Subject: Tracked crawler robot chassis

Hello,

We build small tracked machines and sell them through farm and plant dealers. Dealers now ask for a bare, battery-driven tracked chassis, steered by radio, on which their customers mount their own sprayer, arm or mast. We expect to sell 100 a year.

It must carry 200 kg on a flat deck no higher than 520 mm. Attachments bolt down with four M10 screws, 400 mm across by 450 mm along. The bare chassis is lifted by the same four points, with up to 1.5 kN on any one. Attachments draw up to 20 A from the battery and talk CAN. Our dealers' chargers suit 51.2 V packs. To fit the gates and trailers in use, the chassis may be 1,150 mm wide, 1,750 mm long and 380 kg bare.

It works on orchard grass, gravel and concrete yards, in dust and spray (IP54) and up to 35 °C. Loaded, it must press no harder than 15 kPa on the ground, drive at 0.5 m/s or more, start and hold on 20 degrees, turn on the spot on dry concrete, and go up and down 150 mm kerbs. The belly needs 150 mm of clearance. One charge should give three hours of level driving.

It must stop when the radio drops out, and the emergency stop may not depend on software. A dead machine must be towable with its load on. Each tow point has to bear 4.3 kN, with the rope up to 20 degrees below level.

We want to build it for under 9,000 euros in parts and labour. We are a sheet-metal and welding shop with a small machine room. There is no money for moulds, casting patterns or press tools, and two people assemble each machine with hand tools.

Regards

# The design

**What the ground asks of the drive**

I aim at 300 kg bare, but size the drive for the 380 kg allowed. With the payload that is 580 kg, or 5.7 kN.

Ground pressure comes first. The track lies flat for 1,081 mm between the first road wheel and the idler. Two 150 mm tracks would press with 5,690 / (2 × 150 × 1,081), or 17.5 kPa. Tracks 180 mm wide give 14.6 kPa, so I take the standard 180 × 72 mm rubber track with steel cores, 46 links long.

Ten teeth move the track 720 mm a turn, an effective radius of 115 mm. On 20 degrees each sprocket needs 112 N m against gravity, plus about 31 for rolling, which I take as a tenth of the weight. Turning on dry concrete is harder. With friction of 0.8 and a gauge of 764 mm, each track must push 0.8 × 5,690 × 1,081 / (4 × 764) = 1.61 kN. That is 185 N m, or about 217 with rolling.

A 1.5 kW motor gives 4.8 N m at 3,000 rpm. Through 60 to 1 at 92% this becomes 265 N m and 0.6 m/s. A worm gearbox of that ratio passes perhaps 65%, so 187 N m, and every turn on concrete would need the motor's short-time peak. I choose a planetary and hypoid gearbox, rated 280 N m and 420 peak; the motor's peak of 7.2 N m makes 397. It doesn't lock itself, so each motor has an 8 N m spring brake: 480 N m at the sprocket against 112 on the slope.

Motors in line with the sprockets would be simplest. But each is 250 mm long with brake and encoder, and the hull is 534 mm wide inside, which leaves no room for two gearboxes. Right-angle gearboxes let the motors lie lengthwise.

**A nose for kerbs, and no sprung wheels**

A sprocket on the ground would have its axis 140 mm up, lower than the kerb's edge, and would butt against it. I raise the axis to 262 mm. The front run then climbs at 34 degrees, up to 147 mm above the ground, so a 150 mm kerb meets the track at the top of that run.

Sprung bogies would soften the landing. They also add pivots, arms and springs at every station, which the price doesn't allow at walking pace. Four road wheel stations a side stand rigidly on one 50 × 50 × 4 mm beam. The cost appears when the loaded machine runs off a kerb onto its idlers, up to 334 mm behind the last post. I estimate 9 kN on each. That bends the beam to 9,000 × 334 / 9,800 = 307 MPa, so wheel beams, rear posts and outriggers are S355 tube; S235 would stay bent.

Each station is a pair of nylon discs astride the beam, with the track's guide horns between them. At 2,400 discs a year moulding would be tempting, but there is no money for moulds. They are turned from cast rod and pressed onto knurled steel hubs, each with two 6204 bearings. One axle design serves wheels, rollers and idlers.

The idler sits on a 40 mm square slide in a broached tube. It goes 50 mm forward to fit the track and 10 mm back as the track stretches. The sprocket is at the front, so a track that drives forward in a turn may pull 1.9 kN on both runs at its idler, together 3.8, so a die spring caged at 316 × 14 = 4.4 kN holds it firm. A stone in the track presses the spring another 12 mm, to 8.2 kN.

That recoil sets the drive shaft. It loads the sprocket with 7.9 kN, 101 mm outside a flanged bearing on the hull wall, and the gearbox lies 116 mm inside that bearing. The gearbox takes 6.9 kN of its permitted 10. At the 32 mm shoulder the shaft sees 6,900 × 62 / 3,217 = 133 MPa, or 266 with the fillet's notch, which suits ground 42CrMo4, good for some 450 in rotating bending.

A kerb can also push the front run inward. A 12 mm steel skid between the horns stops it by its cores after 5 mm, before the band reaches the side plate.

**A dry box that is also the frame**

A tube frame with bolted panels would give many seams to seal. I fold floor, front, nose and rear wall from one 3 mm S235 sheet and weld two side walls to it. Laser and press brake do most of the work, so the hull needs only jigs. Three cross members continue the outriggers through the hull, so the frames' bending doesn't rest on thin walls.

A bolted payload doesn't load the deck. Its four M10 bosses stand on two bearers between the side walls and rise 1 mm above the deck. A foam gasket squeezed from 5 to 3.5 mm seals the deck, and O-rings seal the bolts of gearboxes, drive bearings and track frames.

The battery sits low in the middle, between two cross members. Drivers, contactor, converter and control board share one aluminium plate behind it, assembled on the bench and lifted in whole. Cables run in clips along the inside walls. When a full pack refuses energy downhill, each driver feeds a 500 W brake resistor on the floor.

The stop circuit has two 24 V channels, which the button or the receiver's relays open without the controller's software. One drops contactor and brakes, the other the drivers' enable. A cable from each brake lever to a handle on the rear wall frees a dead machine, whatever stands on the deck.

**Putting it together and getting back in**

Hull and track frames are welded, coated, and bolted together with twelve M10 screws a side. Gearboxes go in from above, shafts from outside. The flanged bearings are tightened only after the shaft has found its line. Tracks go on with the idlers drawn forward; electrics, battery and covers follow. Track tension is set through a window in the side plate, and the branch fuses change from outside.

**Check against the brief**

- Size: met. 1,010 mm of 1,150 over the side plates' studs, 1,558 of 1,750 long with the idlers fully back, 456 of 520 over the deck bolts.
- Mass: 300 kg is the design figure. The pieces add up to nearer 344, still inside 380; to be weighed.
- Ground pressure: met as an average over the tracks, 12.6 kPa at 500 kg and 14.6 at the mass limit, with 15 allowed.
- Speed: met, 0.6 m/s against 0.5.
- Slope and turn: met on torque, 143 and 217 N m against 265; grip to be tested.
- Belly: met, 183 mm under the gearbox bolts' heads, where 150 are needed.
- Kerbs: to be tested. The landing leaves little in the wheel beam, and the rear cross member has less margin than the outrigger it continues. Those 9 kN and their split between the posts must be worked out before release; a member that yields needs a thicker wall.
- Three hours: 2,560 Wh at an estimated 635 W gives four with the attachment off; to be tested.
- Heat: 300 W lost on the level, over 33 W/K from fan and walls, warms the inside by 9 K, so to 44 °C on a 35 °C day; to be tested, above all on long climbs. Steady rated torque loses 810 W and makes it 60 °C, which battery and electronics must be shown to bear.
- IP54 and both stop channels: to be tested, also with the radio lost, which opens the receiver's relays.
- Payload and lifting: met in the bearers; with 1.5 kN on each of its two bosses, a bearer sees about 32 MPa of 235. The M10 threads lie 400 × 450 mm apart, as asked. The deck bolts' heads rise 5.6 mm above the bosses, so a base over 480 mm wide needs spacers.
- Attachment supply: CAN met, by its own socket. 20 A met: a 20 A fuse would carry only 0.75 × 20 = 15 A steadily, so the power socket's fuse is rated at 30 A, good for 0.75 × 30 = 22.5 A. The socket is rated for 30 A, and the attachment's own cable must suit that fuse too. Charging: met in voltage, for 51.2 V packs; whether the dealers' plugs fit the inlet has to be asked.
- Towing: both brakes can be released with the load on, which is met. The eye itself sees an average of at most 18 MPa beside its hole; the thin wall and its rib are to be tested.
- Price: not costed; parts and labour have to be added up first. Rigid wheels, folded sheet, sawn tube and turned discs serve it. Assembly by two people is to be tried on the first machine.

Two weaknesses remain. The main fuse and battery lie under the deck, so the attachment must come off to reach them. The sprockets are open toward the front and the hull, so people must keep away while it drives, and work on it only with the isolator off. That doesn't stop a hand from being drawn in, so protection toward the hull is missed: before release each sprocket needs a fixed guard there, inside the track's loop, which the model doesn't have yet. Its clearance to the track, stones and mud has to be worked out, and it adds some weight. At the side plate's 23 mm from the band a finger still gets past, while a closer edge can jam stones; and the drive bearing's bolts and grease nipple must stay within reach. In front the track itself must meet the kerb, so that side stays open and the risk remains. It needs a warning sign beside each sprocket, which is missed too: the model has none, and a place has to be found where it stays legible beside a track that throws mud. The manual, still to be written, must keep people 2 m away while the machine drives, which at 0.6 m/s leaves them 3 seconds. Whether that suffices in front, a risk assessment has to settle.

design.py (build123d, millimetres) builds the pieces and their assembly, and ends with product, the parts list, where each made piece names the folder of its shop programs. Its other words: bodies: what moves as one, the first standing still; joins: how the copies of a body hold; joints: a tree, each at 0 in the pose drawn; stops: copies that meet at the end of a range; couples: gears, screws, belts and cables; rolls: how it runs on the floor; springs: their two ends; cables: drawn only; order: each copy with the way it comes from, and how far; show: about six seconds of the product at work; along: threaded on before the wire is fixed; carries: the load of its use; yearly: how many are made in a year; spec: the ratings, loads, sizes and flows of such a product; drives: what moves each axis; tools: tool points with their payload. Part 1 of 4:

FILE: design.py
"""Tracked crawler robot chassis: a welded hull between two rubber tracks, each driven by its own motor and right-angle reducer."""

import math

from build123d import *


# x runs across, y rearward from the hull's front face, z up. Left is the -x side.
SIDES = (-1, 1)
SHEET = 3
BEND_R = 3  # inside, on all folds
FOLD = SHEET + BEND_R
RELIEF = (3, 8)  # slit at the end of a fold, wide and deep
LEAD_IN, EDGE = 0.5, 0.3
PITCH = {3: 0.5, 4: 0.7, 5: 0.8, 6: 1, 8: 1.25, 10: 1.5, 12: 1.75, 16: 2}
TAP_DRILL = {3: 2.5, 4: 3.3, 5: 4.2, 6: 5, 8: 6.8, 10: 8.5, 12: 10.2, 16: 14}
CLEAR = {3: 3.4, 4: 4.5, 5: 5.5, 6: 6.6, 8: 9, 10: 11, 12: 13.5}
FIT = 0.02  # off a shaft that slips into an H7 bore
WELD_PLAY = 0.1  # off a pin that is welded into a drilled hole

# Track: the standard 180 x 72 section with steel cores, 46 links long
TRACK_W, TRACK_PITCH, TRACK_LINKS = 180, 72, 46
TRACK_X = 382
BAND, LUG_H = 14, 18
LUG = [(14, -12.5), (44, -12.5), (68, -1), (77, 19), (71, 26), (44, 12.5), (14, 12.5)]  # crown of a lug: across, along
LUG_DRAFT = 6
OPENING_W, CORE_W, CORE_PROUD = 28, 28, 8
HORN_H, HORN_REACH = 25, 42  # guides between the wheel discs

# Running gear
TEETH, SPROCKET_T, TOOTH_TIP_R, TOOTH_TIP_W, TOOTH_FLANK, TOOTH_ROOT_R = 10, 20, 123, 16, 20, 6
SPROCKET_R = TEETH * TRACK_PITCH / (2 * math.pi) - BAND / 2  # to the band's inner face
SPROCKET_PHASE = 2.5  # its teeth lie against the cores
SPROCKET_WINDOW, SPROCKET_WINDOW_PCD = 24, 146  # a lightening hole under each tooth
DRIVE_Y, DRIVE_Z = 98, 262
WHEEL_R, ROLLER_R, IDLER_R = 80, 60, 125
WHEEL_Y = [268 + 275 * k for k in range(4)]
WHEEL_Z = LUG_H + BAND + WHEEL_R
ROLLER_Y, ROLLER_Z = 594, 276
IDLER_Y, IDLER_Z = 1349, LUG_H + BAND + IDLER_R
TURNS = [(DRIVE_Y, DRIVE_Z, SPROCKET_R), (WHEEL_Y[0], WHEEL_Z, WHEEL_R), (IDLER_Y, IDLER_Z, IDLER_R)]  # where the track turns
HUB_X, HUB_L, HUB_R, DISC_T, RIM_CHAMFER = 29, 40, 32, 25, 2  # a disc's hub begins HUB_X from the track's middle
WHEEL_GROOVES = [(56, 68, 6), (32, 44, 5)]  # from radius, to radius, depth
ROLLER_GROOVES = [(38, 50, 6)]
IDLER_GROOVES = [(78, 110, 6), (32, 60, 6)]
BEARING_D, BEARING_OD, BEARING_W, BEARING_RING = 20, 47, 14, 28.6  # 6204-2RS
SEAT_D, SHOULDER_D = BEARING_OD - 0.02, 41  # N7 in a steel hub, since the outer ring turns under the load
WHEEL_HUB_D, WHEEL_HUB_FLANGE = 54, 5  # the flange takes the horns' side thrust
DISC_BORE, DISC_RECESS = WHEEL_HUB_D - 0.1, 2 * HUB_R + 0.4
OUTER_SEAT_L = BEARING_W + 0.3  # this bearing stops on the spacer, so that the axle's nut doesn't load the balls
SPACER_D, SPACER_BORE = 28, 20.2  # bears on the inner rings only
SPACER_L = HUB_L - 2 * BEARING_W
AXLE_IN, AXLE_OUT, AXLE_M = 98, 103, 16  # from the track's middle
AXLE_SHOULDER, AXLE_TAP = 67, 20
AXLE_HEAD_X, AXLE_FLATS = HUB_X + HUB_L, (24, 20)  # under the head; its spanner flats, across and long
AXLE_WASHER = (17, 28, 2.5)  # ISO 7092 M16
PLATE_WASHER = (8.4, 16, 1.6)  # ISO 7089 M8

# Hull
HULL_W, HULL_L, HULL_H, BELLY_Z = 540, 1440, 256, 187
NOSE, LIP = 56, 40  # the 45 degree slope; the flange round the opening
HULL_X = HULL_W / 2
INSIDE_X, FLOOR_Z, TOP_Z = HULL_X - SHEET, BELLY_Z + SHEET, BELLY_Z + HULL_H
DECK_X, DECK_FRONT, SKIRT = 275, 58, 35
DECK_REAR = HULL_L + DECK_X - HULL_X
DECK_BOLT_X, DECK_BOLT_Y = 248, [80 + 446 * k for k in range(4)]
DECK_BOLTS = [(s * DECK_BOLT_X, y) for s in SIDES for y in DECK_BOLT_Y] + [(0, DECK_BOLT_Y[0]), (0, DECK_BOLT_Y[-1])]
GASKET_T, GASKET_GAP, GASKET_W = 5, 3.5, 32  # squeezed by 30%, until the deck sits on the lip's bosses
DECK_Z = TOP_Z + GASKET_GAP
PAYLOAD_X, BEARER_Y = 200, (615, 1065)  # four M10 for the buyer's equipment
PAYLOAD_POINTS = [(s * PAYLOAD_X, y) for y in BEARER_Y for s in SIDES]
PAYLOAD_HOLE, PAYLOAD_PROUD = 20, 1  # the bosses stand on the bearers and pass through the deck
BEARER, DECK_RIB = (40, 30, 3), (40, 25, 2)
RIB_X, RIB_Y = 55, (BEARER_Y[0] - BEARER[0] / 2, BEARER_Y[1] + BEARER[0] / 2)
BEARER_Z, PAYLOAD_Z = DECK_Z - DECK_RIB[1] - BEARER[1] / 2, DECK_Z + SHEET + PAYLOAD_PROUD
# Welded bosses, blind so that no water gets in: thread, tapped depth, spigot, spigot's length, body, whole length
LIP_BOSS, PAYLOAD_BOSS = (6, 12, 12, SHEET + GASKET_GAP, 18, 20), (10, 18, 18, PAYLOAD_Z - TOP_Z, 30, DECK_RIB[1] + SHEET + PAYLOAD_PROUD)
TOW_X, TOW_T, TOW_H, TOW_HOLE, TOW_R, TOW_OUT = 90, 10, 100, 24, 24, 32  # two eyes on the rear wall: place, thickness, foot, hole, rim, wall to the hole's middle
TOW_RIB = (35, HULL_H - 2 * SHEET - 0.5, 8)  # behind each eye, from floor to lip: deep, high, the snipes that clear the folds
CLINCH_HOLE, CLINCH_TAP = 8.7, 8
PANEL_SEAL_T, PANEL_SEAL_GAP = 1.5, 1.2  # the rubber washer of all that goes through the wall, free and squeezed
CORD, CORD_GAP = 2.5, 2  # all O-rings, free and squeezed by 20%
BOLT_RING, BOLT_RING_SEAT = 12, 17  # round each bolt through floor and walls: its bore, and the pocket that centres it

# End panel, from the middle of its lower edge
PANEL_Z, PANEL_X, PANEL_H, PANEL_CORNER = 203, 259, 167, 12
PANEL_DIP = (133, 173, 143)  # half width at the bottom and at the top, height
LAMP_X, LAMP_H, PANEL_HOLE = 235, 76, 22.3
NOTCH_X, NOTCH_TIP, NOTCH_MOUTH = 200, 8, 43
FORK_H, FORK = 74, [(147.5, 15), (200, 45), (177.5, 45), (146, 26)]  # half of one forked slot, above its mirror line
PANEL_BOLTS = [(s * 246, h) for s in SIDES for h in (12, 155)] + [(0, 12), (0, 131)]

# Side plates
PLATE_X = TRACK_X + AXLE_OUT + SHEET
PLATE_INSET, PLATE_FLANGES = 23, (25, 14, 20)  # front, lower and top flange; the lower one ends outside the track's edge, so that the band can lift past it
PLATE_HOLE = 44
WINDOW = (1172, 220, 130, 58, 8)  # y, z, length, height, corner
SLOT_W = 12
CHEVRON_Y, CHEVRON_Z, CHEVRON_ARM, CHEVRON_SLIT = [350 + 63 * k for k in range(3)], 191, (36, 32), 7
STUD_Y, STUD_OUT, STUD_IN = 262, 20, 10  # DIN 939 M8 x 20
PILLAR_D, PILLAR_SPIGOT = 20, 18
BUSH_D, BUSH_BORE, BUSH_L, BUSH_FLANGE = 11.5, 8.2, SHEET + 0.3, (16, 1.5)  # lets the idler's screw slide in the slot

# Track frame; sections are wide, high, wall
TUBE, TOP_TUBE, FRONT_TUBE, GUIDE_TUBE, CROSS_TUBE = (50, 50, 4), (50, 40, 3), (50, 100, 4), (50, 50, 5), (50, 50, 3)
BEAM_Y = (236, 1225)
TOP_BEAM_Y = (232, 630)  # it ends at the roller, clear of the sagging track's horns
POST_Y = (293, 720, 1000)  # each with its outrigger and a cross member in the hull
POST_Z = (WHEEL_Z + TUBE[1] / 2, ROLLER_Z - TOP_TUBE[1] / 2)
SLEEVE_HOLE = 28
SLEEVE_D = SLEEVE_HOLE - WELD_PLAY
OUTRIGGER_Z = 226
FLANGE_W, FLANGE_H, FLANGE_T, PAD_T = 120, 82, 12, 10
FLANGE_LOW = 5  # over the floor, so that the wheels pass under it
FLANGE_BOLTS = [(a * 44, h) for a in SIDES for h in (20, 66)]  # along, and above the floor
OUTRIGGER_L = TRACK_X - TUBE[0] / 2 - HULL_X - FLANGE_T
PLUG_HEAD, PLUG_DEEP, PLUG_GRIP = 5, 12, 0.1
POST_CAP = TUBE[0] - TUBE[2]
SKID_L, SKID_T, SKID_RAMP, SKID_GAP = 180, 12, (35, 12), 10  # on the rear post, under the top run's cores: it catches a slack track
FRONT_SKID_GAP, FRONT_SKID_NOSE, FRONT_SKID_R = 5, 87, 6  # behind the climbing run's cores; along that run from the sprocket; at nose and heel
FRONT_SKID_FOOT, FRONT_SKID_HOLE = (6, 28), (200, 118, 40)  # on the front post, over the beam; y, z, across
STRIP_W, STRIP_WAIST, STRIP_NOTCH, STRIP_SLOT, STRIP_WEB = 70, 30, 84, 26, 15  # under the wheel beam, as wide as the horns' tips; notched at the hubs, slotted for its welds
STRIP_Y, STRIP_TAIL = (WHEEL_Y[0] + STRIP_NOTCH / 2, BEAM_Y[1] + PLUG_HEAD + PLUG_DEEP + 5), (22, 30)  # its tail turns up behind the beam's plug: long, degrees

# Tensioner, behind the window
TRAVEL, TAKE_UP = 50, 10  # forward, to fit the track; rearward, as it stretches
SLIDE_STOP_Y = POST_Y[2] + TUBE[0] / 2
GUIDE_Y = (SLIDE_STOP_Y + 15, BEAM_Y[1])  # open at both ends, so that it drains
GUIDE_Z = POST_Z[0] + GUIDE_TUBE[1] / 2
GUIDE_CORNER, GUIDE_BORE = 2 * GUIDE_TUBE[2], 41  # the outer radius of EN 10219 tube; broached, which takes off the seam and the wall's tolerance
NIPPLE_Y, NIPPLE_PROUD, NIPPLE_THREAD = 1195, 1.5, 5.5  # DIN 71412 A M6, tight on its taper
SLIDE_W, SLIDE_CHAMFER = 40, 4
SLIDE_Y = (SLIDE_STOP_Y + TRAVEL, IDLER_Y + 30)
IDLER_SPACER_L = HUB_X - SLIDE_W / 2
TENSION_Z, TENSION_M, TENSION_L = WINDOW[1], 16, 100
THRUST_T, THRUST_W, THRUST_OVER = 25, 32, 20  # anchor and lug: thickness, width, the anchor's height over the bolt
# A die spring, caged on a plunger, holds the idler out with 4.4 kN, twice a track's pull on concrete. A stone in the track presses it RECOIL further, to 8.2 kN.
SPRING_D, SPRING_BORE, SPRING_FREE, SPRING_FITTED, SPRING_RATE, RECOIL = 50, 25, 127, 113, 316, 12  # ISO 10243
PLUNGER_HEAD, PLUNGER_ROD, PLUNGER_END, PLUNGER_CUP, LUG_BORE = 10, 24, 20, (17, 5, 10), 20.5  # the cup for the bolt's tip: across, deep, its pilot drill
PLUNGER_L = PLUNGER_HEAD + SPRING_FITTED + THRUST_T
LUG_Y = IDLER_Y - 4
SPRING_Y = LUG_Y - SPRING_FITTED
PLUNGER_Y = SPRING_Y - PLUNGER_HEAD
BOLT_TIP_Y, ANCHOR_Y = PLUNGER_Y + PLUNGER_CUP[1], PLUNGER_Y - TRAVEL - 2 - THRUST_T

# Drive: a right-angle gearbox of frame 140, and a motor with a 110 servo flange
REDUCER_X, RATIO = 165, 60
REDUCER_HALF, REDUCER_FACE, REDUCER_CORNER = 70, 58, 18  # from the output axis to foot and front; from the middle to the side faces
REDUCER_FEET, FOOT_TAP = [(a * 42.5, b * 50) for a in SIDES for b in SIDES], 18
FOOT_PAD = (108, 152, DRIVE_Z - REDUCER_HALF - FLOOR_Z)
REDUCER_PCD, REDUCER_SPIGOT, REDUCER_TAP = 115, 80, 20  # on each side face: four M10, a spigot, the threads' depth
HOLLOW_HALF, HOLLOW_BORE, HOLLOW_D = 62, 32, 55
PINION_OFFSET, NECK_D, MOTOR_FACE = 32, 100, 240
MOTOR_SQUARE, MOTOR_SPIGOT, MOTOR_PCD, MOTOR_FLANGE_T, MOTOR_SHAFT = 110, 95, 130, 12, (19, 55)
MOTOR_L, BRAKE_L, BRAKE_R, ENCODER_L = 170, 55, 51, 25
LEVER_DIP, LEVER_R, LEVER_T, LEVER_SWING = 20, 80, 5, 10  # the brake's release lever points outward, so far below level; axis to eye; thickness; degrees
LEVER_AT, LEVER_PIN, YOKE = MOTOR_L + BRAKE_L / 2, 6, (BRAKE_R + 2, BRAKE_R + 5, 10)  # the yoke's radii and width
CONDUIT_D, FERRULE_L = 5, 12  # of the lever's control cable
MOTOR_Y, MOTOR_Z = DRIVE_Y + MOTOR_FACE, DRIVE_Z + PINION_OFFSET
WEB_T, WEB_H, WEB_HOLE, WEB_ACCESS = 8, 132, REDUCER_SPIGOT + 0.5, 26  # the access hole lets a socket through to the foremost frame bolt
UNIT_D, UNIT_PCD, UNIT_SPIGOT, UNIT_FLANGE, UNIT_HUB, UNIT_MIDDLE, UNIT_RING = 145, 120, (100, 10), 11, 26, 11, (-8, 41.2, 53)  # UCFC208
UNIT_BOLTS = UNIT_PCD / math.sqrt(2)
GRUB_L, GRUB_AT, GRUB_TURNS = 6, UNIT_RING[1] - 8, (120, 240)  # they lock its inner ring on the shaft
WALL_HOLE = UNIT_SPIGOT[0] + 1.5
SEAL_OD, SEAL_W, SEAL_PLATE_SIDE, SEAL_PLATE_T, SEAL_PLATE_BORE = 55, 7, 124, 20, 44
RECESS_DEPTH = UNIT_SPIGOT[1] - SHEET + 1  # the bearing's spigot passes through the wall and centres the seal plate
SEAL_DEPTH = RECESS_DEPTH + SEAL_W + 1
GROOVE, GROOVE_R = (3, CORD_GAP), 12.5  # an O-ring 130 x 2.5 runs round the four bolts at this radius
GROOVE_SIDE = UNIT_BOLTS + 2 * GROOVE_R
SHAFT_X = REDUCER_X - HOLLOW_HALF + 1  # its inner end
JOURNAL_D, COLLAR_D, COLLAR_GAP, HUB_BORE = 40, 42, 1.5, 35  # the reducer locates the shaft; the gap at the bearing takes up the hull's tolerance
SHAFT_FILLET, BORE_CHAMFER = 1.5, 1.6  # at both shoulders, and on the bores that meet them
SPROCKET_HUB_X, SPROCKET_HUB_L, SPROCKET_HUB_D, SPROCKET_FLANGE_D, SPROCKET_FLANGE_T = 338, 80, 60, 120, 12
SPROCKET_SEAT = TRACK_X - SPROCKET_T / 2 - SPROCKET_HUB_X
SPROCKET_PCD, SPROCKET_BOLTS, SPROCKET_PILOT_D = 90, 6, SPROCKET_HUB_D - 0.05
SHAFT_STEPS = [(HOLLOW_BORE - FIT, 2 * HOLLOW_HALF - 1), (JOURNAL_D - FIT, HULL_X + UNIT_RING[1] + COLLAR_GAP - SHAFT_X), (COLLAR_D, SPROCKET_HUB_X - SHAFT_X),
               (HUB_BORE - FIT, SPROCKET_HUB_X + SPROCKET_HUB_L - 1 - SHAFT_X)]  # diameter, and where it ends
SHAFT_L, SHAFT_TAP = SHAFT_STEPS[-1][1], 23
MOTOR_KEY, REDUCER_KEY, HUB_KEY = (6, 6, 40, 3.5, 2.8), (10, 8, 100, 5, 3.3), (10, 8, 70, 5, 3.3)  # DIN 6885 A: wide, high, long, depth in shaft and hub
REDUCER_KEY_AT, HUB_KEY_AT, MOTOR_KEY_AT = 56, SHAFT_L - 38, -32
END_WASHER = (44, 6)

# Battery bay
BATTERY, BATTERY_Y = (400, 220, 210), (POST_Y[1] + POST_Y[2]) / 2
MAT_T, TRAY_H, TRAY_PLAY, UPSTAND_L = 3, 40, 4, 140  # the upstands end short of the frame bolts
TRAY_WINDOW, TRAY_BAR = 160, 24
BATTERY_Z = FLOOR_Z + SHEET + MAT_T
RIVET_HOLE, RIVET_HEAD_D, RIVET_HEAD, RIVET_L, RIVET_THREAD = 11, 16, 1.5, 18, 8  # blind rivet nut M8
STRAP_X, STRAP_W, STRAP_PLAY = 130, 40, 1
STRAP_PAD, STRAP_PAD_Y, STRAP_GAP = (STRAP_W, 50, 6), BATTERY[1] / 2 - 30, 4  # firm foam, squeezed by a third: the four press with three times the pack's weight
STRAP_Z = FLOOR_Z + CROSS_TUBE[1] + RIVET_HEAD
STRAP_H = BATTERY_Z + BATTERY[2] + STRAP_GAP - STRAP_Z  # to its underside
STRAP_BOLT = POST_Y[2] - BATTERY_Y
BATTERY_POLES, BATTERY_POLE_Z = (60, -60), 365  # plus, minus
HANDLE_X, HANDLE_WELL, HANDLE_D = 70, (70, 120, 45), 16

# Brake resistors, on the floor between the motors
RESISTOR, RESISTOR_AT, RESISTOR_EARS = (60, 300, 30), [(s * 45, 505) for s in SIDES], [(0, b * 162) for b in SIDES]
RESISTOR_EAR, RESISTOR_GLAND = (30, 344, 2), (135, 8)  # the gland: from the middle, and high

# Equipment bay
GEAR_PLATE, GEAR_Y, GEAR_POST = (440, 300, 6), 1242, (25, 14)
GEAR_POSTS = [(s * x, y) for s in SIDES for x, y in ((95, 1110), (72, 1378))]
GEAR_Z = FLOOR_Z + GEAR_POST[1] + GEAR_PLATE[2]
EAR_T = 4
DRIVER, DRIVER_AT, DRIVER_EARS = (100, 150, 50), [(s * 160, 1190) for s in SIDES], [(a * 40, b * 82) for a in SIDES for b in SIDES]
DRIVER_PLUS, DRIVER_MINUS, DRIVER_POWER, DRIVER_SIGNALS = 55, 20, -55, (25, -15)  # poles and sockets, from its middle
CHOPPER_PLUG, CHOPPER_H = (24, 12, 16), 28  # for the resistor, on its front face
FUSE_AT, FUSE_EARS, FUSE_POLE = (BATTERY_POLES[0], 1155), [(0, b * 52) for b in SIDES], 25
CONTACTOR_AT, CONTACTOR_EARS, CONTACTOR_POLE = (0, 1235), [(a * 36, 0) for a in SIDES], 17
MINUS_AT, MINUS_EARS = (0, 1160), [(0, b * 24) for b in SIDES]
DIODE, DIODE_AT, DIODE_EARS, DIODE_POLE = (50, 60, 30), (160, 1340), [(0, b * 38) for b in SIDES], 18
CONVERTER, CONVERTER_AT, CONVERTER_EARS = (74, 74, 32), (-15, 1338), [(0, b * 44) for b in SIDES]
RECEIVER, RECEIVER_AT, RECEIVER_EARS = (56, 64, 34), (-70, 1165), [(0, b * 40) for b in SIDES]
FUSE_H, POLE_H = 40, 58  # terminal faces over the plate
BOARD, BOARD_AT, STANDOFF_H = (130, 90, 1.6), (-150, 1338), 10
BOARD_HOLES = [(a * (BOARD[0] / 2 - 5), b * (BOARD[1] / 2 - 5)) for a in SIDES for b in SIDES]
BOARD_Z = GEAR_Z + STANDOFF_H
# Keyed headers with their plugs: series, pitch, the ends' overhang, depth, offset from the pins, height without and with the plug
XH, VH = ("XH", 2.5, 4.9, 5.75, -0.5, 7, 10), ("VH", 3.96, 3.9, 6.8, -1.4, 9.4, 16.5)
PH = ("PH", 2, 3.9, 4.5, -0.5, 6, 8)  # for the data buses, so that none of their leads fits a coil's 24 V socket
VH_HOLE, HEADER_AMPS = 1.7, {PH: 2, XH: 3, VH: 10}
HEADERS = {"Two pin connector": (XH, 2), "Four pin connector": (XH, 4), "Five pin connector": (XH, 5), "Supply connector": (VH, 2), "Stop connector": (VH, 4), "Bus connector": (PH, 4)}
# The board's sockets: pin 1, from the board's middle, and the header
SOCKETS = {"J1": (44, 38, "Supply connector"), **{name: (25.5 - 18.5 * k, 38, "Stop connector") for k, name in enumerate(("J14", "J2", "J11", "J12"))},
           **{name: (-59, 28 - 12 * k, "Four pin connector") for k, name in enumerate(("J3", "J4", "J5"))}, "J6": (-59, -8, "Two pin connector"), "J7": (-59, -19, "Two pin connector"),
           **{name: (u, -36, "Bus connector") for name, u in (("J8", -47), ("J9", -25), ("J13", 36), ("J15", -10.5))}, "J10": (5, -36, "Five pin connector")}
GEAR_SCREWS = [(m, x + u, y + v) for m, (x, y), ears in [(5, DRIVER_AT[0], DRIVER_EARS), (5, DRIVER_AT[1], DRIVER_EARS), (5, FUSE_AT, FUSE_EARS), (5, CONTACTOR_AT, CONTACTOR_EARS),
               (5, MINUS_AT, MINUS_EARS), (5, DIODE_AT, DIODE_EARS), (5, CONVERTER_AT, CONVERTER_EARS), (4, RECEIVER_AT, RECEIVER_EARS), (3, BOARD_AT, BOARD_HOLES)] for u, v in ears]
CONVERTER_TERMINALS, CONVERTER_TOP = [(24, 0), (-24, 20), (-24, -20)], 42  # in; 24 V out, to board and fan
COIL_ANGLE, COIL_REACH, COIL_H = 135, 36, 30
RECEIVER_SOCKETS = [(-16, -20), (0, -20), (16, -20)]  # commands, stop relays, aerial
POLE_TAP, POLE_D = 17, 18  # M8 power terminals: depth, and the face under the lugs
PALM, BARREL, BARREL_Z, LUG_REACH, SLEEVE_T = 2, 12, 5, (14, 34), 1  # a cable lug: its barrel begins and ends so far from the stud
TERMINAL_CAP, CAP_GRIP = (26, 11), 0.97  # across and high; its bore, as a share of the bolt's flange
POWER_PLUG, SIGNAL_PLUG, SOCKET_CAP, INLET_CAP, SOCKET_H = (34, 60, 28), (15, 35, 12), (15, 16, 12), (26, 20, 20), 8  # across, long, thread
MOTOR_SOCKET, ENCODER_SOCKET = (74, 152), 15

# Rear wall. The stop button is in its middle, furthest from both tracks
SWITCH_Z = 378
LOOP_X, DATA_X, AERIAL_X, STOP_X, OUTLET_X, ISOLATOR_X, INLET_X, RELEASE_X = -170, -115, -60, 0, 60, 130, 190, 240
BULKHEAD_X = (AERIAL_X, DATA_X, LOOP_X, -RELEASE_X, RELEASE_X)
RELEASE_DEEP, RELEASE_ROD, RELEASE_GRIP = 45, (6, 30, 24), (44, 12, 10)  # a brake's handle: its guide; its rod, across, inside and outside; its cross bar
RELEASE_TRAVEL = round(LEVER_R * math.sin(math.radians(LEVER_SWING)))
ISOLATOR_POLE, ISOLATOR_DEEP, ISOLATOR_FLATS = 20, 50, 19  # the flats on its neck and in the wall keep it from turning
STOP_DEEP, STOP_TRAVEL, INLET_DEEP, INLET_HEAD, BULKHEAD_DEEP, BULKHEAD_HEAD, LAMP_DEEP = 47, 5, 30, 4, 12, 4, 42
REAR_HOLES = [*[(x, PANEL_HOLE) for x in (STOP_X, INLET_X, OUTLET_X)], *[(x, 12.3) for x in BULKHEAD_X]]
GRILLE_X, GRILLE_Z, GRILLE, GRILLE_T, GRILLE_WELL, GRILLE_CUT = 188, 272, 148, 10, 15, (124, 124, 10)  # the fan blows in at the left one
GRILLE_SCREWS, GRILLE_CLINCH_HOLE = [(a * 68, b * 68) for a in SIDES for b in SIDES], 5.4
GRILLE_SEAL, GRILLE_SEAL_GAP = (6, 3), 2  # foam: wide and thick; squeezed by a third
FAN, FAN_DEEP, FAN_CORNER, FAN_LEAD = 120, 38, 8, (52, -52)
BRANCH_Z, BRANCH, BRANCH_CUT, BRANCH_DEEP, BRANCH_COVER = 295, (140, 100), (110, 70, 8), 36, (110, 70, 14)  # the fuse box, which opens from outside
BRANCH_SCREWS, BRANCH_WELL = [(a * 64, b * 44) for a in SIDES for b in SIDES], (84, 54, 4)
COVER_SCREWS, COVER_SCREW_L, COVER_TAP = [(s * 48, 0) for s in SIDES], 20, 8
BRANCH_WAYS = dict(zip(("plus", "converter", "charge", "minus", "payload", "inlet"), [(u, v) for v in (15, -15) for u in (-30, 0, 30)]))  # its terminals, behind

# Cable clips on the side walls: y, and the bundle's height
POWER_Z, SIGNAL_Z, LOW_Z, CLIP_D, CLIP_T, CLIP_REACH, CLIP_FOOT = 350, 300, 262, 14, 1.5, 17, 2
POWER_CLIPS, SIGNAL_CLIPS, LOW_CLIPS = (780, 940), (220, 500, 780, 940, 1200), (BATTERY_Y,)
CLIPS = [(y, z) for row, z in ((POWER_CLIPS, POWER_Z), (SIGNAL_CLIPS, SIGNAL_Z), (LOW_CLIPS, LOW_Z)) for y in row]

BASE = (Align.CENTER, Align.CENTER, Align.MIN)
HANG = (Align.CENTER, Align.CENTER, Align.MAX)


# ---------------------------------------------------------------- shared outlines

def polar(radius, degrees, centre=(0, 0)):
    return centre[0] + radius * math.cos(math.radians(degrees)), centre[1] + radius * math.sin(math.radians(degrees))


def on_circle(diameter, count, first=0):
    return [polar(diameter / 2, first + 360 * k / count) for k in range(count)]


def runs(offset):
    """The front, ground and top run of a line that lies offset outside the track's inner face: start, end, and the angle of its outward normal."""
    found = []
    for (y0, z0, r0), (y1, z1, r1) in zip(TURNS, TURNS[1:] + TURNS[:1]):
        normal = math.degrees(math.atan2(z1 - z0, y1 - y0) - math.acos((r0 - r1) / math.hypot(y1 - y0, z1 - z0)))
        found.append((polar(r0 + offset, normal, (y0, z0)), polar(r1 + offset, normal, (y1, z1)), normal))
    return found


def loop_outline(offset):
    """The face inside that line."""
    lines = runs(offset)
    with BuildSketch() as outline:
        with BuildLine():
            for (start, end, normal), (following, _, onward), (y, z, radius) in zip(lines, lines[1:] + lines[:1], TURNS[1:] + TURNS[:1]):
                Line(start, end)
                ThreePointArc(end, polar(radius + offset, normal + (onward - normal) % 360 / 2, (y, z)), following)
        make_face()
    return outline.sketch


def fold_section(start, end, height, down=False):
    """The section of a flange that is folded square off a sheet's edge; the sheet lies to the left of start to end."""
    along = (Vector(end) - Vector(start)).normalized()
    with BuildSketch(Plane(origin=(*start, SHEET / 2), x_dir=(along.Y, -along.X, 0), z_dir=along if down else -along)) as section:
        with Locations((0, BEND_R + SHEET / 2)):
            Circle(FOLD)
            Circle(BEND_R, mode=Mode.SUBTRACT)
            Rectangle(FOLD, FOLD, align=(Align.MIN, Align.MAX), mode=Mode.INTERSECT)
        with Locations((BEND_R, BEND_R + SHEET / 2)):
            Rectangle(SHEET, height - FOLD, align=Align.MIN)
    return dict(to_extrude=section.sketch, amount=math.dist(start, end), dir=along)


def strip_section(corners, plane):
    """The section of a folded strip, from the corners of its middle line."""
    ways = [(Vector(b) - Vector(a)).normalized() for a, b in zip(corners, corners[1:])]
    with BuildSketch(plane) as section:
        with BuildLine():
            ends = []
            for side in SIDES:
                mitres = [Vector(-(u + v).Y, (u + v).X) * (side * SHEET / 2 / (1 + u.dot(v))) for u, v in zip(ways[:1] + ways, ways + ways[-1:])]
                points = [Vector(corner) + mitre for corner, mitre in zip(corners, mitres)]
                last = points[0]
                for point, u, v in zip(points[1:], ways, ways[1:]):
                    radius = BEND_R if u.cross(v).Z * side > 0 else FOLD
                    setback = radius * math.tan(math.radians(u.get_angle(v)) / 2)
                    Line(last, point - u * setback)
                    TangentArc(point - u * setback, last := point + v * setback, tangent=u)
                Line(last, points[-1])
                ends.append((points[0], points[-1]))
            for a, b in zip(*ends):
                Line(a, b)
        make_face()
    return section.sketch


def half_section(points):
    """The half section of a turned piece, from radii and heights."""
    with BuildSketch(Plane.XZ) as section:
        with BuildLine():
            Polyline(*points, close=True)
        make_face()
    return section.sketch


def drill_depth(size, tapped):
    return tapped + math.ceil(3 * PITCH[size])


def tapped_end(size, face, way, depth):
    """Half section of a blind tapped hole in the end at face, from its mouth to the drill's point; way is the way in."""
    core, drilled = TAP_DRILL[size] / 2, drill_depth(size, depth)
    return [(size / 2, face), (size / 2, face + way * depth), (core, face + way * depth), (core, face + way * drilled), (0, face + way * (drilled + core / math.tan(math.radians(59))))]


def tube_corner(section):
    return 1.5 * section[2]


def tube(section, length, holes=()):
    """Rectangular tube along z; holes: height and diameter, through both walls along x."""
    wide, high, wall = section
    with BuildPart() as piece:
        with BuildSketch():
            RectangleRounded(wide, high, tube_corner(section))
            RectangleRounded(wide - 2 * wall, high - 2 * wall, tube_corner(section) - wall, mode=Mode.SUBTRACT)
        extrude(amount=length)
        for height, diameter in holes:
            with Locations(Plane.YZ.location * Pos(0, height)):
                Cylinder(diameter / 2, 2 * wide, mode=Mode.SUBTRACT)
    return piece.part


def ring(outside, bore, length, edge=EDGE):
    with BuildPart() as piece:
        Cylinder(outside / 2, length, align=BASE)
        Hole(bore / 2)
        if edge:
            chamfer(piece.edges().filter_by(GeomType.CIRCLE), edge)
    return piece.part


def double_d(diameter, flats):
    with BuildSketch() as section:
        Circle(diameter / 2)
        Rectangle(flats, diameter, mode=Mode.INTERSECT)
    return section.sketch


# ---------------------------------------------------------------- hull

def make_hull_bottom():
    """Floor, front wall, nose and rear wall in one folded sheet."""
    mid = SHEET / 2
    mitre = mid * math.tan(math.radians(22.5))
    corners = [(NOSE + LIP, HULL_H - mid), (NOSE + mitre, HULL_H - mid), (mid, HULL_H - NOSE - mitre), (mid, mid), (HULL_L - mid, mid), (HULL_L - mid, HULL_H - mid), (HULL_L - LIP, HULL_H - mid)]
    with BuildPart() as hull:
        extrude(strip_section(corners, Plane.YZ), amount=INSIDE_X, both=True)
        with BuildSketch(Plane.XZ):
            with Locations(*[(x, PANEL_Z - BELLY_Z + h) for x, h in PANEL_BOLTS]):
                Circle(CLINCH_HOLE / 2)
            with Locations(*[(s * LAMP_X, PANEL_Z - BELLY_Z + LAMP_H) for s in SIDES]):
                Circle(PANEL_HOLE / 2)
        extrude(amount=-SHEET, mode=Mode.SUBTRACT)
        with BuildSketch(Plane.XZ.offset(-HULL_L)):
            for x, diameter in REAR_HOLES:
                with Locations((x, SWITCH_Z - BELLY_Z)):
                    Circle(diameter / 2)
            with Locations((ISOLATOR_X, SWITCH_Z - BELLY_Z)):
                add(double_d(PANEL_HOLE, ISOLATOR_FLATS + 0.3))
            with Locations(*[(s * GRILLE_X, GRILLE_Z - BELLY_Z) for s in SIDES]):
                RectangleRounded(*GRILLE_CUT)
                with Locations(*GRILLE_SCREWS):
                    Circle(GRILLE_CLINCH_HOLE / 2)
            with Locations((0, BRANCH_Z - BELLY_Z)):
                RectangleRounded(*BRANCH_CUT)
                with Locations(*BRANCH_SCREWS):
                    Circle(GRILLE_CLINCH_HOLE / 2)
        extrude(amount=SHEET, mode=Mode.SUBTRACT)
        with Locations(*[(s * REDUCER_X + u, DRIVE_Y + v, SHEET) for s in SIDES for u, v in REDUCER_FEET]):
            Hole(CLEAR[8] / 2, SHEET)
        with Locations(*[(x, y, HULL_H) for x, y in DECK_BOLTS if y not in DECK_BOLT_Y[1:-1]]):
            Hole(LIP_BOSS[2] / 2, SHEET)
    return hull.part


def make_left_hull_side():
    """x runs rearward, y up; the lip folds inward."""
    front, rear = NOSE + LIP, HULL_L - LIP
    with BuildPart() as side:
        with BuildSketch() as wall:
            Polygon((0, 0), (HULL_L, 0), (HULL_L, HULL_H), (NOSE, HULL_H), (0, HULL_H - NOSE), align=None)
            fillet(wall.vertices(), FOLD)
            with Locations(((front + rear) / 2, HULL_H)):
                Rectangle(rear - front, 2 * FOLD, mode=Mode.SUBTRACT)
            with Locations((front - RELIEF[0] / 2, HULL_H), (rear + RELIEF[0] / 2, HULL_H)):
                Rectangle(RELIEF[0], 2 * RELIEF[1], mode=Mode.SUBTRACT)
            with Locations((DRIVE_Y, DRIVE_Z - BELLY_Z)):
                Circle(WALL_HOLE / 2, mode=Mode.SUBTRACT)
                for turn in (45, 135):  # the bolts pass in notches, since holes would leave slivers; bearing and seal plate clamp the wall between them
                    SlotCenterToCenter(UNIT_PCD, CLEAR[12], rotation=turn, mode=Mode.SUBTRACT)
            with Locations(*[(y + u, SHEET + h) for y in POST_Y for u, h in FLANGE_BOLTS]):
                Circle(CLEAR[10] / 2, mode=Mode.SUBTRACT)
        extrude(amount=SHEET)
        extrude(**fold_section((rear, HULL_H - FOLD), (front, HULL_H - FOLD), LIP))
        with BuildSketch(Plane.XZ.offset(-HULL_H)):
            with Locations(*[(y, HULL_X - DECK_BOLT_X) for y in DECK_BOLT_Y[1:-1]]):
                Circle(LIP_BOSS[2] / 2)
        extrude(amount=SHEET, mode=Mode.SUBTRACT)
    return side.part


def make_right_hull_side():
    with BuildPart() as side:
        mirror(make_left_hull_side(), about=Plane.YZ)
    return side.part


def make_deck():
    x, rear = DECK_X - FOLD, DECK_REAR - FOLD
    with BuildPart() as deck:
        with BuildSketch():
            Polygon((-x, DECK_FRONT), (x, DECK_FRONT), (x, rear), (-x, rear), align=None)
            with Locations(*DECK_BOLTS):
                Circle(CLEAR[6] / 2, mode=Mode.SUBTRACT)
            with Locations(*PAYLOAD_POINTS):
                Circle(PAYLOAD_HOLE / 2, mode=Mode.SUBTRACT)
        extrude(amount=SHEET)
        extrude(**fold_section((x, DECK_FRONT), (x, rear - SHEET), SKIRT, down=True))
        extrude(**fold_section((-x, rear - SHEET), (-x, DECK_FRONT), SKIRT, down=True))
        extrude(**fold_section((x - SHEET, rear), (SHEET - x, rear), SKIRT, down=True))
    return deck.part


def make_deck_gasket():
    wide, long = HULL_W - 2 * FOLD, HULL_L - NOSE - 2 * FOLD
    with BuildPart() as gasket:
        with BuildSketch():
            with Locations((0, (NOSE + HULL_L) / 2)):
                RectangleRounded(wide, long, 8)
                RectangleRounded(wide - 2 * GASKET_W, long - 2 * GASKET_W, 8, mode=Mode.SUBTRACT)
            with Locations(*DECK_BOLTS):
                Circle(LIP_BOSS[2] / 2 + 0.5, mode=Mode.SUBTRACT)
        extrude(amount=GASKET_T)
    return gasket.part


def make_end_panel():
    dip_low, dip_high, dip = PANEL_DIP
    half = [(PANEL_X - PANEL_CORNER, 0), (PANEL_X, PANEL_CORNER), (PANEL_X, LAMP_H - NOTCH_MOUTH), (NOTCH_X, LAMP_H - NOTCH_TIP), (NOTCH_X, LAMP_H + NOTCH_TIP), (PANEL_X, LAMP_H + NOTCH_MOUTH),
            (PANEL_X, PANEL_H - PANEL_CORNER), (PANEL_X - PANEL_CORNER, PANEL_H), (dip_high, PANEL_H), (dip_low, dip)]
    with BuildPart() as panel:
        with BuildSketch() as face:
            Polygon(*half, *[(-x, h) for x, h in reversed(half)], align=None)
            fillet(face.vertices(), 1.5)
            for s in SIDES:
                Polygon(*[(s * x, FORK_H + s * h) for x, h in FORK], *[(-s * x, FORK_H + s * h) for x, h in reversed(FORK)], align=None, mode=Mode.SUBTRACT)
            with Locations(*PANEL_BOLTS):
                Circle(CLEAR[6] / 2, mode=Mode.SUBTRACT)
        extrude(amount=SHEET)
    return panel.part


CROSS_L = 2 * (INSIDE_X - PAD_T)


def make_cross_member():
    return tube(CROSS_TUBE, CROSS_L)


def make_strap_member():
    """A cross member with two holes in its top for the battery straps' rivet nuts."""
    with BuildPart() as member:
        add(tube(CROSS_TUBE, CROSS_L))
        with Locations(*[Plane.YZ.offset(CROSS_TUBE[0] / 2).location * Pos(0, CROSS_L / 2 + s * STRAP_X) for s in SIDES]):
            Hole(RIVET_HOLE / 2, CROSS_TUBE[2])
    return member.part


def bolting_plate(thickness, hole, low=0):
    with BuildPart() as plate:
        with BuildSketch() as face:
            with Locations((0, low)):
                Rectangle(FLANGE_W, FLANGE_H - low, align=(Align.CENTER, Align.MIN))
            fillet(face.vertices(), 6)
            with Locations(*FLANGE_BOLTS):
                Circle(hole / 2, mode=Mode.SUBTRACT)
        extrude(amount=thickness)
    return plate.part


def make_wall_pad():
    """A pocket round each bolt holds the O-ring that the bolt's flange squeezes."""
    with BuildPart() as pad:
        add(bolting_plate(PAD_T, CLEAR[10]))
        with Locations(*[(u, h, PAD_T) for u, h in FLANGE_BOLTS]):
            Hole(BOLT_RING_SEAT / 2, CORD_GAP)
    return pad.part


def make_foot_pad():
    """Lies between floor and reducer; its holes centre the O-rings round the foot bolts."""
    with BuildPart() as pad:
        with BuildSketch():
            RectangleRounded(*FOOT_PAD[:2], 6)
            with Locations(*REDUCER_FEET):
                Circle(BOLT_RING_SEAT / 2, mode=Mode.SUBTRACT)
        extrude(amount=FOOT_PAD[2])
    return pad.part


def make_tow_eye():
    """x runs rearward from the wall, y up from its foot, which lies just over the floor's fold."""
    with BuildPart() as eye:
        with BuildSketch():
            with BuildLine():
                rim = CenterArc((TOW_OUT, TOW_R), TOW_R, -90, 120)
                Polyline(rim @ 1, (8, TOW_H), (0, TOW_H), (0, 0), rim @ 0)
            make_face()
            with Locations((TOW_OUT, TOW_R)):
                Circle(TOW_HOLE / 2, mode=Mode.SUBTRACT)
        extrude(amount=TOW_T)
    return eye.part


def make_tow_rib():
    """Stands inside the rear wall, in line with an eye, and takes its pull into floor and lip. x runs forward from the wall, y up from the floor."""
    deep, high, snipe = TOW_RIB
    with BuildPart() as rib:
        with BuildSketch() as face:
            Rectangle(deep, high, align=Align.MIN)
            chamfer(face.vertices().group_by(Axis.X)[0], snipe)
        extrude(amount=SHEET)
    return rib.part


def make_deck_bearer():
    return tube(BEARER, 2 * INSIDE_X)


def make_deck_rib():
    """Stitch welded under the deck; its ends lie on the bearers."""
    return tube(DECK_RIB, RIB_Y[1] - RIB_Y[0])


def blind_boss(size, tapped, hole, spigot_l, body, length):
    """Its spigot goes through a sheet from below; z = 0 is its top."""
    spigot, r = (hole - WELD_PLAY) / 2, body / 2
    with BuildPart() as boss:
        revolve(half_section([(0, -length), (r - LEAD_IN, -length), (r, LEAD_IN - length), (r, -spigot_l), (spigot, -spigot_l), (spigot, -EDGE), (spigot - EDGE, 0), *tapped_end(size, 0, -1, tapped)]), Axis.Z)
    return boss.part


def make_lip_boss():
    return blind_boss(*LIP_BOSS)


def make_payload_boss():
    """Welded on a bearer, so that neither the payload nor a lifting eye screwed into it loads the deck."""
    return blind_boss(*PAYLOAD_BOSS)


def make_boss_seal():
    return ring(PAYLOAD_BOSS[4], PAYLOAD_BOSS[2], GASKET_T, 0)


def make_reducer_web():
    """Takes the reducer's torque into floor, front wall and cross member. x runs rearward, y up from the floor."""
    rear, notch, axis = POST_Y[0] - CROSS_TUBE[0] / 2, 8, DRIVE_Z - FLOOR_Z
    with BuildPart() as web:
        with BuildSketch():
            Polygon((SHEET + notch, 0), (rear, 0), (rear, CROSS_TUBE[1] - notch), (DRIVE_Y + 75, axis), (DRIVE_Y + 50, WEB_H), (SHEET, WEB_H), (SHEET, notch), align=None)
            with Locations((DRIVE_Y, axis)):
                Circle(WEB_HOLE / 2, mode=Mode.SUBTRACT)
                with Locations(*on_circle(REDUCER_PCD, 4, 45)):
                    Circle(CLEAR[10] / 2, mode=Mode.SUBTRACT)
            with Locations((POST_Y[0] + FLANGE_BOLTS[0][0], FLANGE_BOLTS[0][1])):
                Circle(WEB_ACCESS / 2, mode=Mode.SUBTRACT)
        extrude(amount=WEB_T)
    return web.part


def make_battery_tray():
    x = BATTERY[0] / 2 + TRAY_PLAY - BEND_R
    with BuildPart() as tray:
        with BuildSketch():
            Rectangle(2 * x, BATTERY[1])
            with GridLocations(TRAY_WINDOW + TRAY_BAR, 0, 2, 1):
                RectangleRounded(TRAY_WINDOW, TRAY_WINDOW, 10, mode=Mode.SUBTRACT)
        extrude(amount=SHEET)
        for s in SIDES:
            extrude(**fold_section((s * x, -s * UPSTAND_L / 2), (s * x, s * UPSTAND_L / 2), TRAY_H))
    return tray.part


def soft_pad(long, wide, thick):
    with BuildPart() as pad:
        with BuildSketch():
            RectangleRounded(long, wide, 5)
        extrude(amount=thick)
    return pad.part


def make_battery_mat():
    return soft_pad(*BATTERY[:2], MAT_T)


def make_strap_pad():
    return soft_pad(*STRAP_PAD)


def make_battery_strap():
    """A hat section; z = 0 is the underside of its feet."""
    leg, toe, low, high = BATTERY[1] / 2 + STRAP_PLAY + SHEET / 2, STRAP_BOLT + 15, SHEET / 2, STRAP_H + SHEET / 2
    with BuildPart() as strap:
        extrude(strip_section([(-toe, low), (-leg, low), (-leg, high), (leg, high), (leg, low), (toe, low)], Plane.YZ), amount=STRAP_W / 2, both=True)
        with Locations(*[(0, s * STRAP_BOLT, SHEET) for s in SIDES]):
            Hole(CLEAR[8] / 2, SHEET)
    return strap.part


def make_plate_post():
    with BuildPart() as post:
        Cylinder(GEAR_POST[0] / 2, GEAR_POST[1], align=BASE)
        chamfer(post.edges().filter_by(GeomType.CIRCLE), LEAD_IN)
        Hole(6 / 2)
    return post.part


def make_equipment_plate():
    """Carries the electrics and spreads the drivers' heat."""
    with BuildPart() as plate:
        with BuildSketch():
            RectangleRounded(*GEAR_PLATE[:2], 10)
            with Locations(*[(x, y - GEAR_Y) for x, y in GEAR_POSTS]):
                Circle(CLEAR[6] / 2, mode=Mode.SUBTRACT)
        extrude(amount=GEAR_PLATE[2])
        for size in (3, 4, 5):
            with Locations(*[(x, y - GEAR_Y) for m, x, y in GEAR_SCREWS if m == size]):
                Hole(size / 2)
    return plate.part


def make_control_board():
    with BuildPart() as board:
        with BuildSketch():
            Rectangle(*BOARD[:2])
            with Locations(*BOARD_HOLES):
                Circle(3.2 / 2, mode=Mode.SUBTRACT)
            with Locations(*[(u + VH[1] * k, v) for u, v, header in SOCKETS.values() if HEADERS[header][0] is VH for k in range(HEADERS[header][1])]):
                Circle(VH_HOLE / 2, mode=Mode.SUBTRACT)
        extrude(amount=BOARD[2])
    return board.part


# ---------------------------------------------------------------- track frame

BEAM_HOLES = [(y - BEAM_Y[0], SLEEVE_HOLE) for y in WHEEL_Y]
TOP_BEAM_HOLES = [(STUD_Y - TOP_BEAM_Y[0], PILLAR_SPIGOT), (ROLLER_Y - TOP_BEAM_Y[0], SLEEVE_HOLE)]


def make_wheel_beam():
    return tube(TUBE, BEAM_Y[1] - BEAM_Y[0], BEAM_HOLES)


def make_top_beam():
    return tube(TOP_TUBE, TOP_BEAM_Y[1] - TOP_BEAM_Y[0], TOP_BEAM_HOLES)


def make_front_post():
    return tube(FRONT_TUBE, POST_Z[1] - POST_Z[0])


def make_post():
    return tube(TUBE, POST_Z[1] - POST_Z[0])


def make_outrigger():
    return tube(TUBE, OUTRIGGER_L)


def make_guide_tube():
    """The grease nipple's hole is in the wall toward +x."""
    wide, high, wall = GUIDE_TUBE
    with BuildPart() as guide:
        with BuildSketch():
            RectangleRounded(wide, high, GUIDE_CORNER)
            RectangleRounded(GUIDE_BORE, GUIDE_BORE, GUIDE_CORNER - wall, mode=Mode.SUBTRACT)
        extrude(amount=GUIDE_Y[1] - GUIDE_Y[0])
        with Locations(Plane.YZ.offset(wide / 2).location * Pos(0, NIPPLE_Y - GUIDE_Y[0])):
            Hole(6 / 2, wall)
    return guide.part


def make_post_cap():
    """Closes the rear post, and the wheel beam's front end; each carries a skid."""
    with BuildPart() as cap:
        with BuildSketch():
            RectangleRounded(POST_CAP, POST_CAP, TUBE[2])
        extrude(amount=SHEET)
    return cap.part


def make_track_skid():
    """Stands on the rear post's cap, between the horns. x runs rearward, y up; its top follows the top run."""
    (y0, z0), _, normal = runs(-CORE_PROUD - SKID_GAP)[2]
    slope, (ramp, drop), half, foot = math.tan(math.radians(normal + 90)), SKID_RAMP, SKID_L / 2, POST_CAP / 2
    high = round(z0 + slope * (POST_Y[2] - y0) - POST_Z[1] - SHEET)
    top = [(u, high + slope * u - down) for u, down in ((half, drop + 6), (half, drop), (half - ramp, 0), (ramp - half, 0), (-half, drop), (-half, drop + 6))]
    with BuildPart() as skid:
        with BuildSketch() as face:
            Polygon((-foot, 0), (foot, 0), *top, align=None)
            fillet([v for v in face.vertices() if foot + 1 < abs(v.X) < half - 1], 60)
        extrude(amount=SKID_T)
    return skid.part

def make_front_skid():
    """Takes the climbing run by its cores when a kerb presses it in, before the band's edge reaches the side plate. x runs rearward, y up."""
    start, end, normal = runs(-CORE_PROUD - FRONT_SKID_GAP)[0]
    cap, post, (low, high) = BEAM_Y[0] - SHEET, POST_Y[0] - FRONT_TUBE[1] / 2, [POST_Z[0] + h for h in FRONT_SKID_FOOT]
    nose, heel = polar(FRONT_SKID_NOSE, normal + 90, start), (cap, end[1] + (cap - end[0]) * math.tan(math.radians(normal + 90)))
    with BuildPart() as skid:
        with BuildSketch() as face:
            Polygon(nose, heel, (cap, low), (post, low), (post, high), align=None)
            fillet(face.vertices().sort_by(Axis.Y)[:2], FRONT_SKID_R)
            with Locations(FRONT_SKID_HOLE[:2]):
                Circle(FRONT_SKID_HOLE[2] / 2, mode=Mode.SUBTRACT)
        extrude(amount=SKID_T)
    return skid.part


def make_wear_strip():
    """The horns' tips slide on it when a crest lifts the track between two wheels. It is stitch welded in its slots, and cut off when it is worn; z = 0 is its underside."""
    (front, fold), (tail, rise) = STRIP_Y, STRIP_TAIL
    bays = [(a + STRIP_NOTCH / 2 + STRIP_WEB, b - STRIP_NOTCH / 2 - STRIP_WEB) for a, b in zip(WHEEL_Y, WHEEL_Y[1:] + [BEAM_Y[1] + STRIP_NOTCH / 2])]
    with BuildPart() as strip:
        extrude(strip_section([(front, SHEET / 2), (fold, SHEET / 2), polar(tail, rise, (fold, SHEET / 2))], Plane.YZ), amount=STRIP_W / 2, both=True)
        with BuildSketch():
            with Locations(*[(s * (STRIP_WAIST + STRIP_W) / 2, y) for s in SIDES for y in WHEEL_Y[1:]]):
                RectangleRounded(STRIP_W, STRIP_NOTCH, 10)
            for start, end in bays:
                with Locations((0, (start + end) / 2)):
                    SlotOverall(end - start, STRIP_SLOT, rotation=90)
        extrude(amount=SHEET, mode=Mode.SUBTRACT)
    return strip.part


def make_frame_flange():
    return bolting_plate(FLANGE_T, 10, FLANGE_LOW)


def make_axle_sleeve():
    return ring(SLEEVE_D, BEARING_D, 2 * HUB_X, LEAD_IN)


def make_plate_pillar():
    """Welded through the top beam; the side plate is hung on the stud in its end. z = 0 is the track's middle."""
    r, spigot, shoulder = PILLAR_D / 2, (PILLAR_SPIGOT - WELD_PLAY) / 2, TOP_TUBE[0] / 2
    with BuildPart() as pillar:
        revolve(half_section([(0, -HUB_X), (spigot - LEAD_IN, -HUB_X), (spigot, LEAD_IN - HUB_X), (spigot, shoulder), (r, shoulder), (r, AXLE_OUT - LEAD_IN), (r - LEAD_IN, AXLE_OUT),
                              *tapped_end(8, AXLE_OUT, -1, AXLE_TAP)]), Axis.Z)
    return pillar.part


def make_tension_anchor():
    """Stands on the guide tube; its origin is on the tension bolt's axis."""
    with BuildPart() as anchor:
        with BuildSketch() as face:
            with Locations((0, THRUST_OVER)):
                Rectangle(THRUST_W, THRUST_OVER + TENSION_Z - GUIDE_Z - GUIDE_TUBE[1] / 2, align=(Align.CENTER, Align.MAX))
            fillet(face.vertices().group_by(Axis.Y)[-1], 8)
        extrude(amount=THRUST_T)
        Hole(TENSION_M / 2)
    return anchor.part


def make_slide_lug():
    """Stands on the slide; its head is the spring's seat and guides the plunger."""
    with BuildPart() as lug:
        with BuildSketch():
            Circle(SPRING_D / 2)
            Rectangle(THRUST_W, TENSION_Z - GUIDE_Z - SLIDE_W / 2, align=(Align.CENTER, Align.MAX))
        extrude(amount=THRUST_T)
        Hole(LUG_BORE / 2)
    return lug.part


def make_spring_plunger():
    """z = 0 is its head's face. Its shoulder stops the recoil, and a washer on its end cages the spring."""
    head, rod, end, (cup, deep, pilot), shoulder = SPRING_D / 2, PLUNGER_ROD / 2, PLUNGER_END / 2, PLUNGER_CUP, PLUNGER_L - THRUST_T - RECOIL
    with BuildPart() as plunger:
        revolve(half_section([(0, deep + pilot / 2 / math.tan(math.radians(59))), (pilot / 2, deep), (cup / 2, deep), (cup / 2, LEAD_IN), (cup / 2 + LEAD_IN, 0), (head - LEAD_IN, 0), (head, LEAD_IN),
                              (head, PLUNGER_HEAD), (rod, PLUNGER_HEAD), (rod, shoulder - EDGE), (rod - EDGE, shoulder), (end, shoulder), (end, PLUNGER_L - LEAD_IN), (end - LEAD_IN, PLUNGER_L),
                              *tapped_end(10, PLUNGER_L, -1, SHAFT_TAP)]), Axis.Z)
    return plunger.part


def make_idler_slide():
    """x runs rearward from the idler's axle, y up, z along the axle."""
    with BuildPart() as slide:
        with BuildSketch(Plane.YZ.offset(SLIDE_Y[0] - IDLER_Y)) as section:
            with Locations((GUIDE_Z - IDLER_Z, 0)):
                Rectangle(SLIDE_W, SLIDE_W)
            chamfer(section.vertices(), SLIDE_CHAMFER)
        extrude(amount=SLIDE_Y[1] - SLIDE_Y[0])
        with Locations((0, 0, SLIDE_W / 2)):
            CounterSinkHole(BEARING_D / 2, BEARING_D / 2 + LEAD_IN, SLIDE_W, 90)
    return slide.part


def make_left_side_plate():
    """x runs rearward, y up; the three straight edges fold inward."""
    folds = [(start, end) for start, end, _ in runs(-PLATE_INSET - FOLD)]
    arm, rise = CHEVRON_ARM
    with BuildPart() as plate:
        with BuildSketch():
            add(loop_outline(-PLATE_INSET))
            for start, end, normal in runs(-PLATE_INSET):
                with Locations(Location(start, normal + 90)):
                    length = math.dist(start, end)
                    Rectangle(length, 2 * FOLD, align=(Align.MIN, Align.CENTER), mode=Mode.SUBTRACT)
                    with Locations((RELIEF[0] / 2, 0), (length - RELIEF[0] / 2, 0)):
                        Rectangle(RELIEF[0], 2 * RELIEF[1], mode=Mode.SUBTRACT)
            with Locations((DRIVE_Y, DRIVE_Z)):
                Circle(PLATE_HOLE / 2, mode=Mode.SUBTRACT)
            with Locations(WINDOW[:2]):
                RectangleRounded(*WINDOW[2:], mode=Mode.SUBTRACT)
            with Locations((IDLER_Y + (TAKE_UP - TRAVEL) / 2, IDLER_Z)):
                SlotCenterToCenter(TRAVEL + TAKE_UP + 4, SLOT_W, mode=Mode.SUBTRACT)
            with Locations(*[(y, WHEEL_Z) for y in WHEEL_Y], (STUD_Y, ROLLER_Z), (ROLLER_Y, ROLLER_Z)):
                Circle(CLEAR[8] / 2, mode=Mode.SUBTRACT)
            with Locations(*[(y - CHEVRON_SLIT / 2, CHEVRON_Z) for y in CHEVRON_Y]):
                Polygon((0, 0), (arm, -rise), (arm + CHEVRON_SLIT, -rise), (CHEVRON_SLIT, 0), (arm + CHEVRON_SLIT, rise), (arm, rise), align=None, mode=Mode.SUBTRACT)
        extrude(amount=SHEET)
        for (start, end), flange in zip(folds, PLATE_FLANGES):
            step = (Vector(end) - Vector(start)).normalized() * RELIEF[0]
            extrude(**fold_section((start[0] + step.X, start[1] + step.Y), (end[0] - step.X, end[1] - step.Y), flange))
    return plate.part


def make_right_side_plate():
    with BuildPart() as plate:
        mirror(make_left_side_plate(), about=Plane.YZ)
    return plate.part


def make_slot_bush():
    with BuildPart() as bush:
        Cylinder(BUSH_D / 2, BUSH_L, align=BASE)
        with Locations((0, 0, BUSH_L)):
            Cylinder(BUSH_FLANGE[0] / 2, BUSH_FLANGE[1], align=BASE)
        Hole(BUSH_BORE / 2)
    return bush.part


# ---------------------------------------------------------------- wheels

def make_axle():
    """Its head clamps the outer disc's bearings, and carries the side plate. z = 0 is the track's middle."""
    screw, seat, head = AXLE_M / 2, (BEARING_D - FIT) / 2, SPACER_D / 2
    with BuildPart() as axle:
        revolve(half_section([(0, -AXLE_IN), (screw - 1.5, -AXLE_IN), (screw, 1.5 - AXLE_IN), (screw, -AXLE_SHOULDER), (seat - LEAD_IN, -AXLE_SHOULDER), (seat, LEAD_IN - AXLE_SHOULDER), (seat, AXLE_HEAD_X),
                              (head - LEAD_IN, AXLE_HEAD_X), (head, AXLE_HEAD_X + LEAD_IN), (head, AXLE_OUT - LEAD_IN), (head - LEAD_IN, AXLE_OUT), *tapped_end(8, AXLE_OUT, -1, AXLE_TAP)]), Axis.Z)
        with BuildSketch(Plane.XY.offset(AXLE_OUT)):
            with GridLocations(0, AXLE_FLATS[0] + head, 1, 2):
                Rectangle(SPACER_D, head)
        extrude(amount=-AXLE_FLATS[1], mode=Mode.SUBTRACT)
    return axle.part


def disc(radius, grooves):
    """One of a pair of wheel discs; z = 0 is the hub's end at the frame."""
    back, seat, floor = HUB_L - DISC_T, DISC_BORE / 2, HUB_L - WHEEL_HUB_FLANGE
    outside = [(HUB_R - 1, 0), (HUB_R, 1), (HUB_R, back), (radius - RIM_CHAMFER, back), (radius, back + RIM_CHAMFER), (radius, HUB_L - RIM_CHAMFER), (radius - RIM_CHAMFER, HUB_L)]
    bore = [(DISC_RECESS / 2, HUB_L), (DISC_RECESS / 2, floor), (seat + LEAD_IN, floor), (seat, floor - LEAD_IN), (seat, 0)]
    with BuildPart() as wheel:
        revolve(half_section(outside + bore), Axis.Z)
        for inner, outer, depth in grooves:
            with BuildSketch(Plane.XY.offset(HUB_L)):
                Circle(outer)
                Circle(inner, mode=Mode.SUBTRACT)
            extrude(amount=-depth, mode=Mode.SUBTRACT)
    return wheel.part


def make_road_wheel():
    return disc(WHEEL_R, WHEEL_GROOVES)


def make_carrier_roller():
    return disc(ROLLER_R, ROLLER_GROOVES)


def make_idler():
    return disc(IDLER_R, IDLER_GROOVES)


def make_wheel_hub():
    """Holds a disc's two bearings. Its straight knurl bites 0.4 into the nylon, more than heat and wet open the disc's bore."""  # the knurl is drawn plain
    r, seat, under, shoulder = WHEEL_HUB_D / 2, SEAT_D / 2, HUB_L - WHEEL_HUB_FLANGE, SHOULDER_D / 2
    with BuildPart() as hub:
        revolve(half_section([(r - 1, 0), (r, 1), (r, under), (HUB_R, under), (HUB_R, HUB_L - LEAD_IN), (HUB_R - LEAD_IN, HUB_L), (seat + LEAD_IN, HUB_L), (seat, HUB_L - LEAD_IN),
                              (seat, HUB_L - OUTER_SEAT_L), (shoulder, HUB_L - OUTER_SEAT_L), (shoulder, BEARING_W), (seat, BEARING_W), (seat, LEAD_IN), (seat + LEAD_IN, 0)]), Axis.Z)
    return hub.part


def make_bearing_spacer():
    return ring(SPACER_D, SPACER_BORE, SPACER_L)


def make_idler_spacer():
    return ring(SPACER_D, SPACER_BORE, IDLER_SPACER_L)
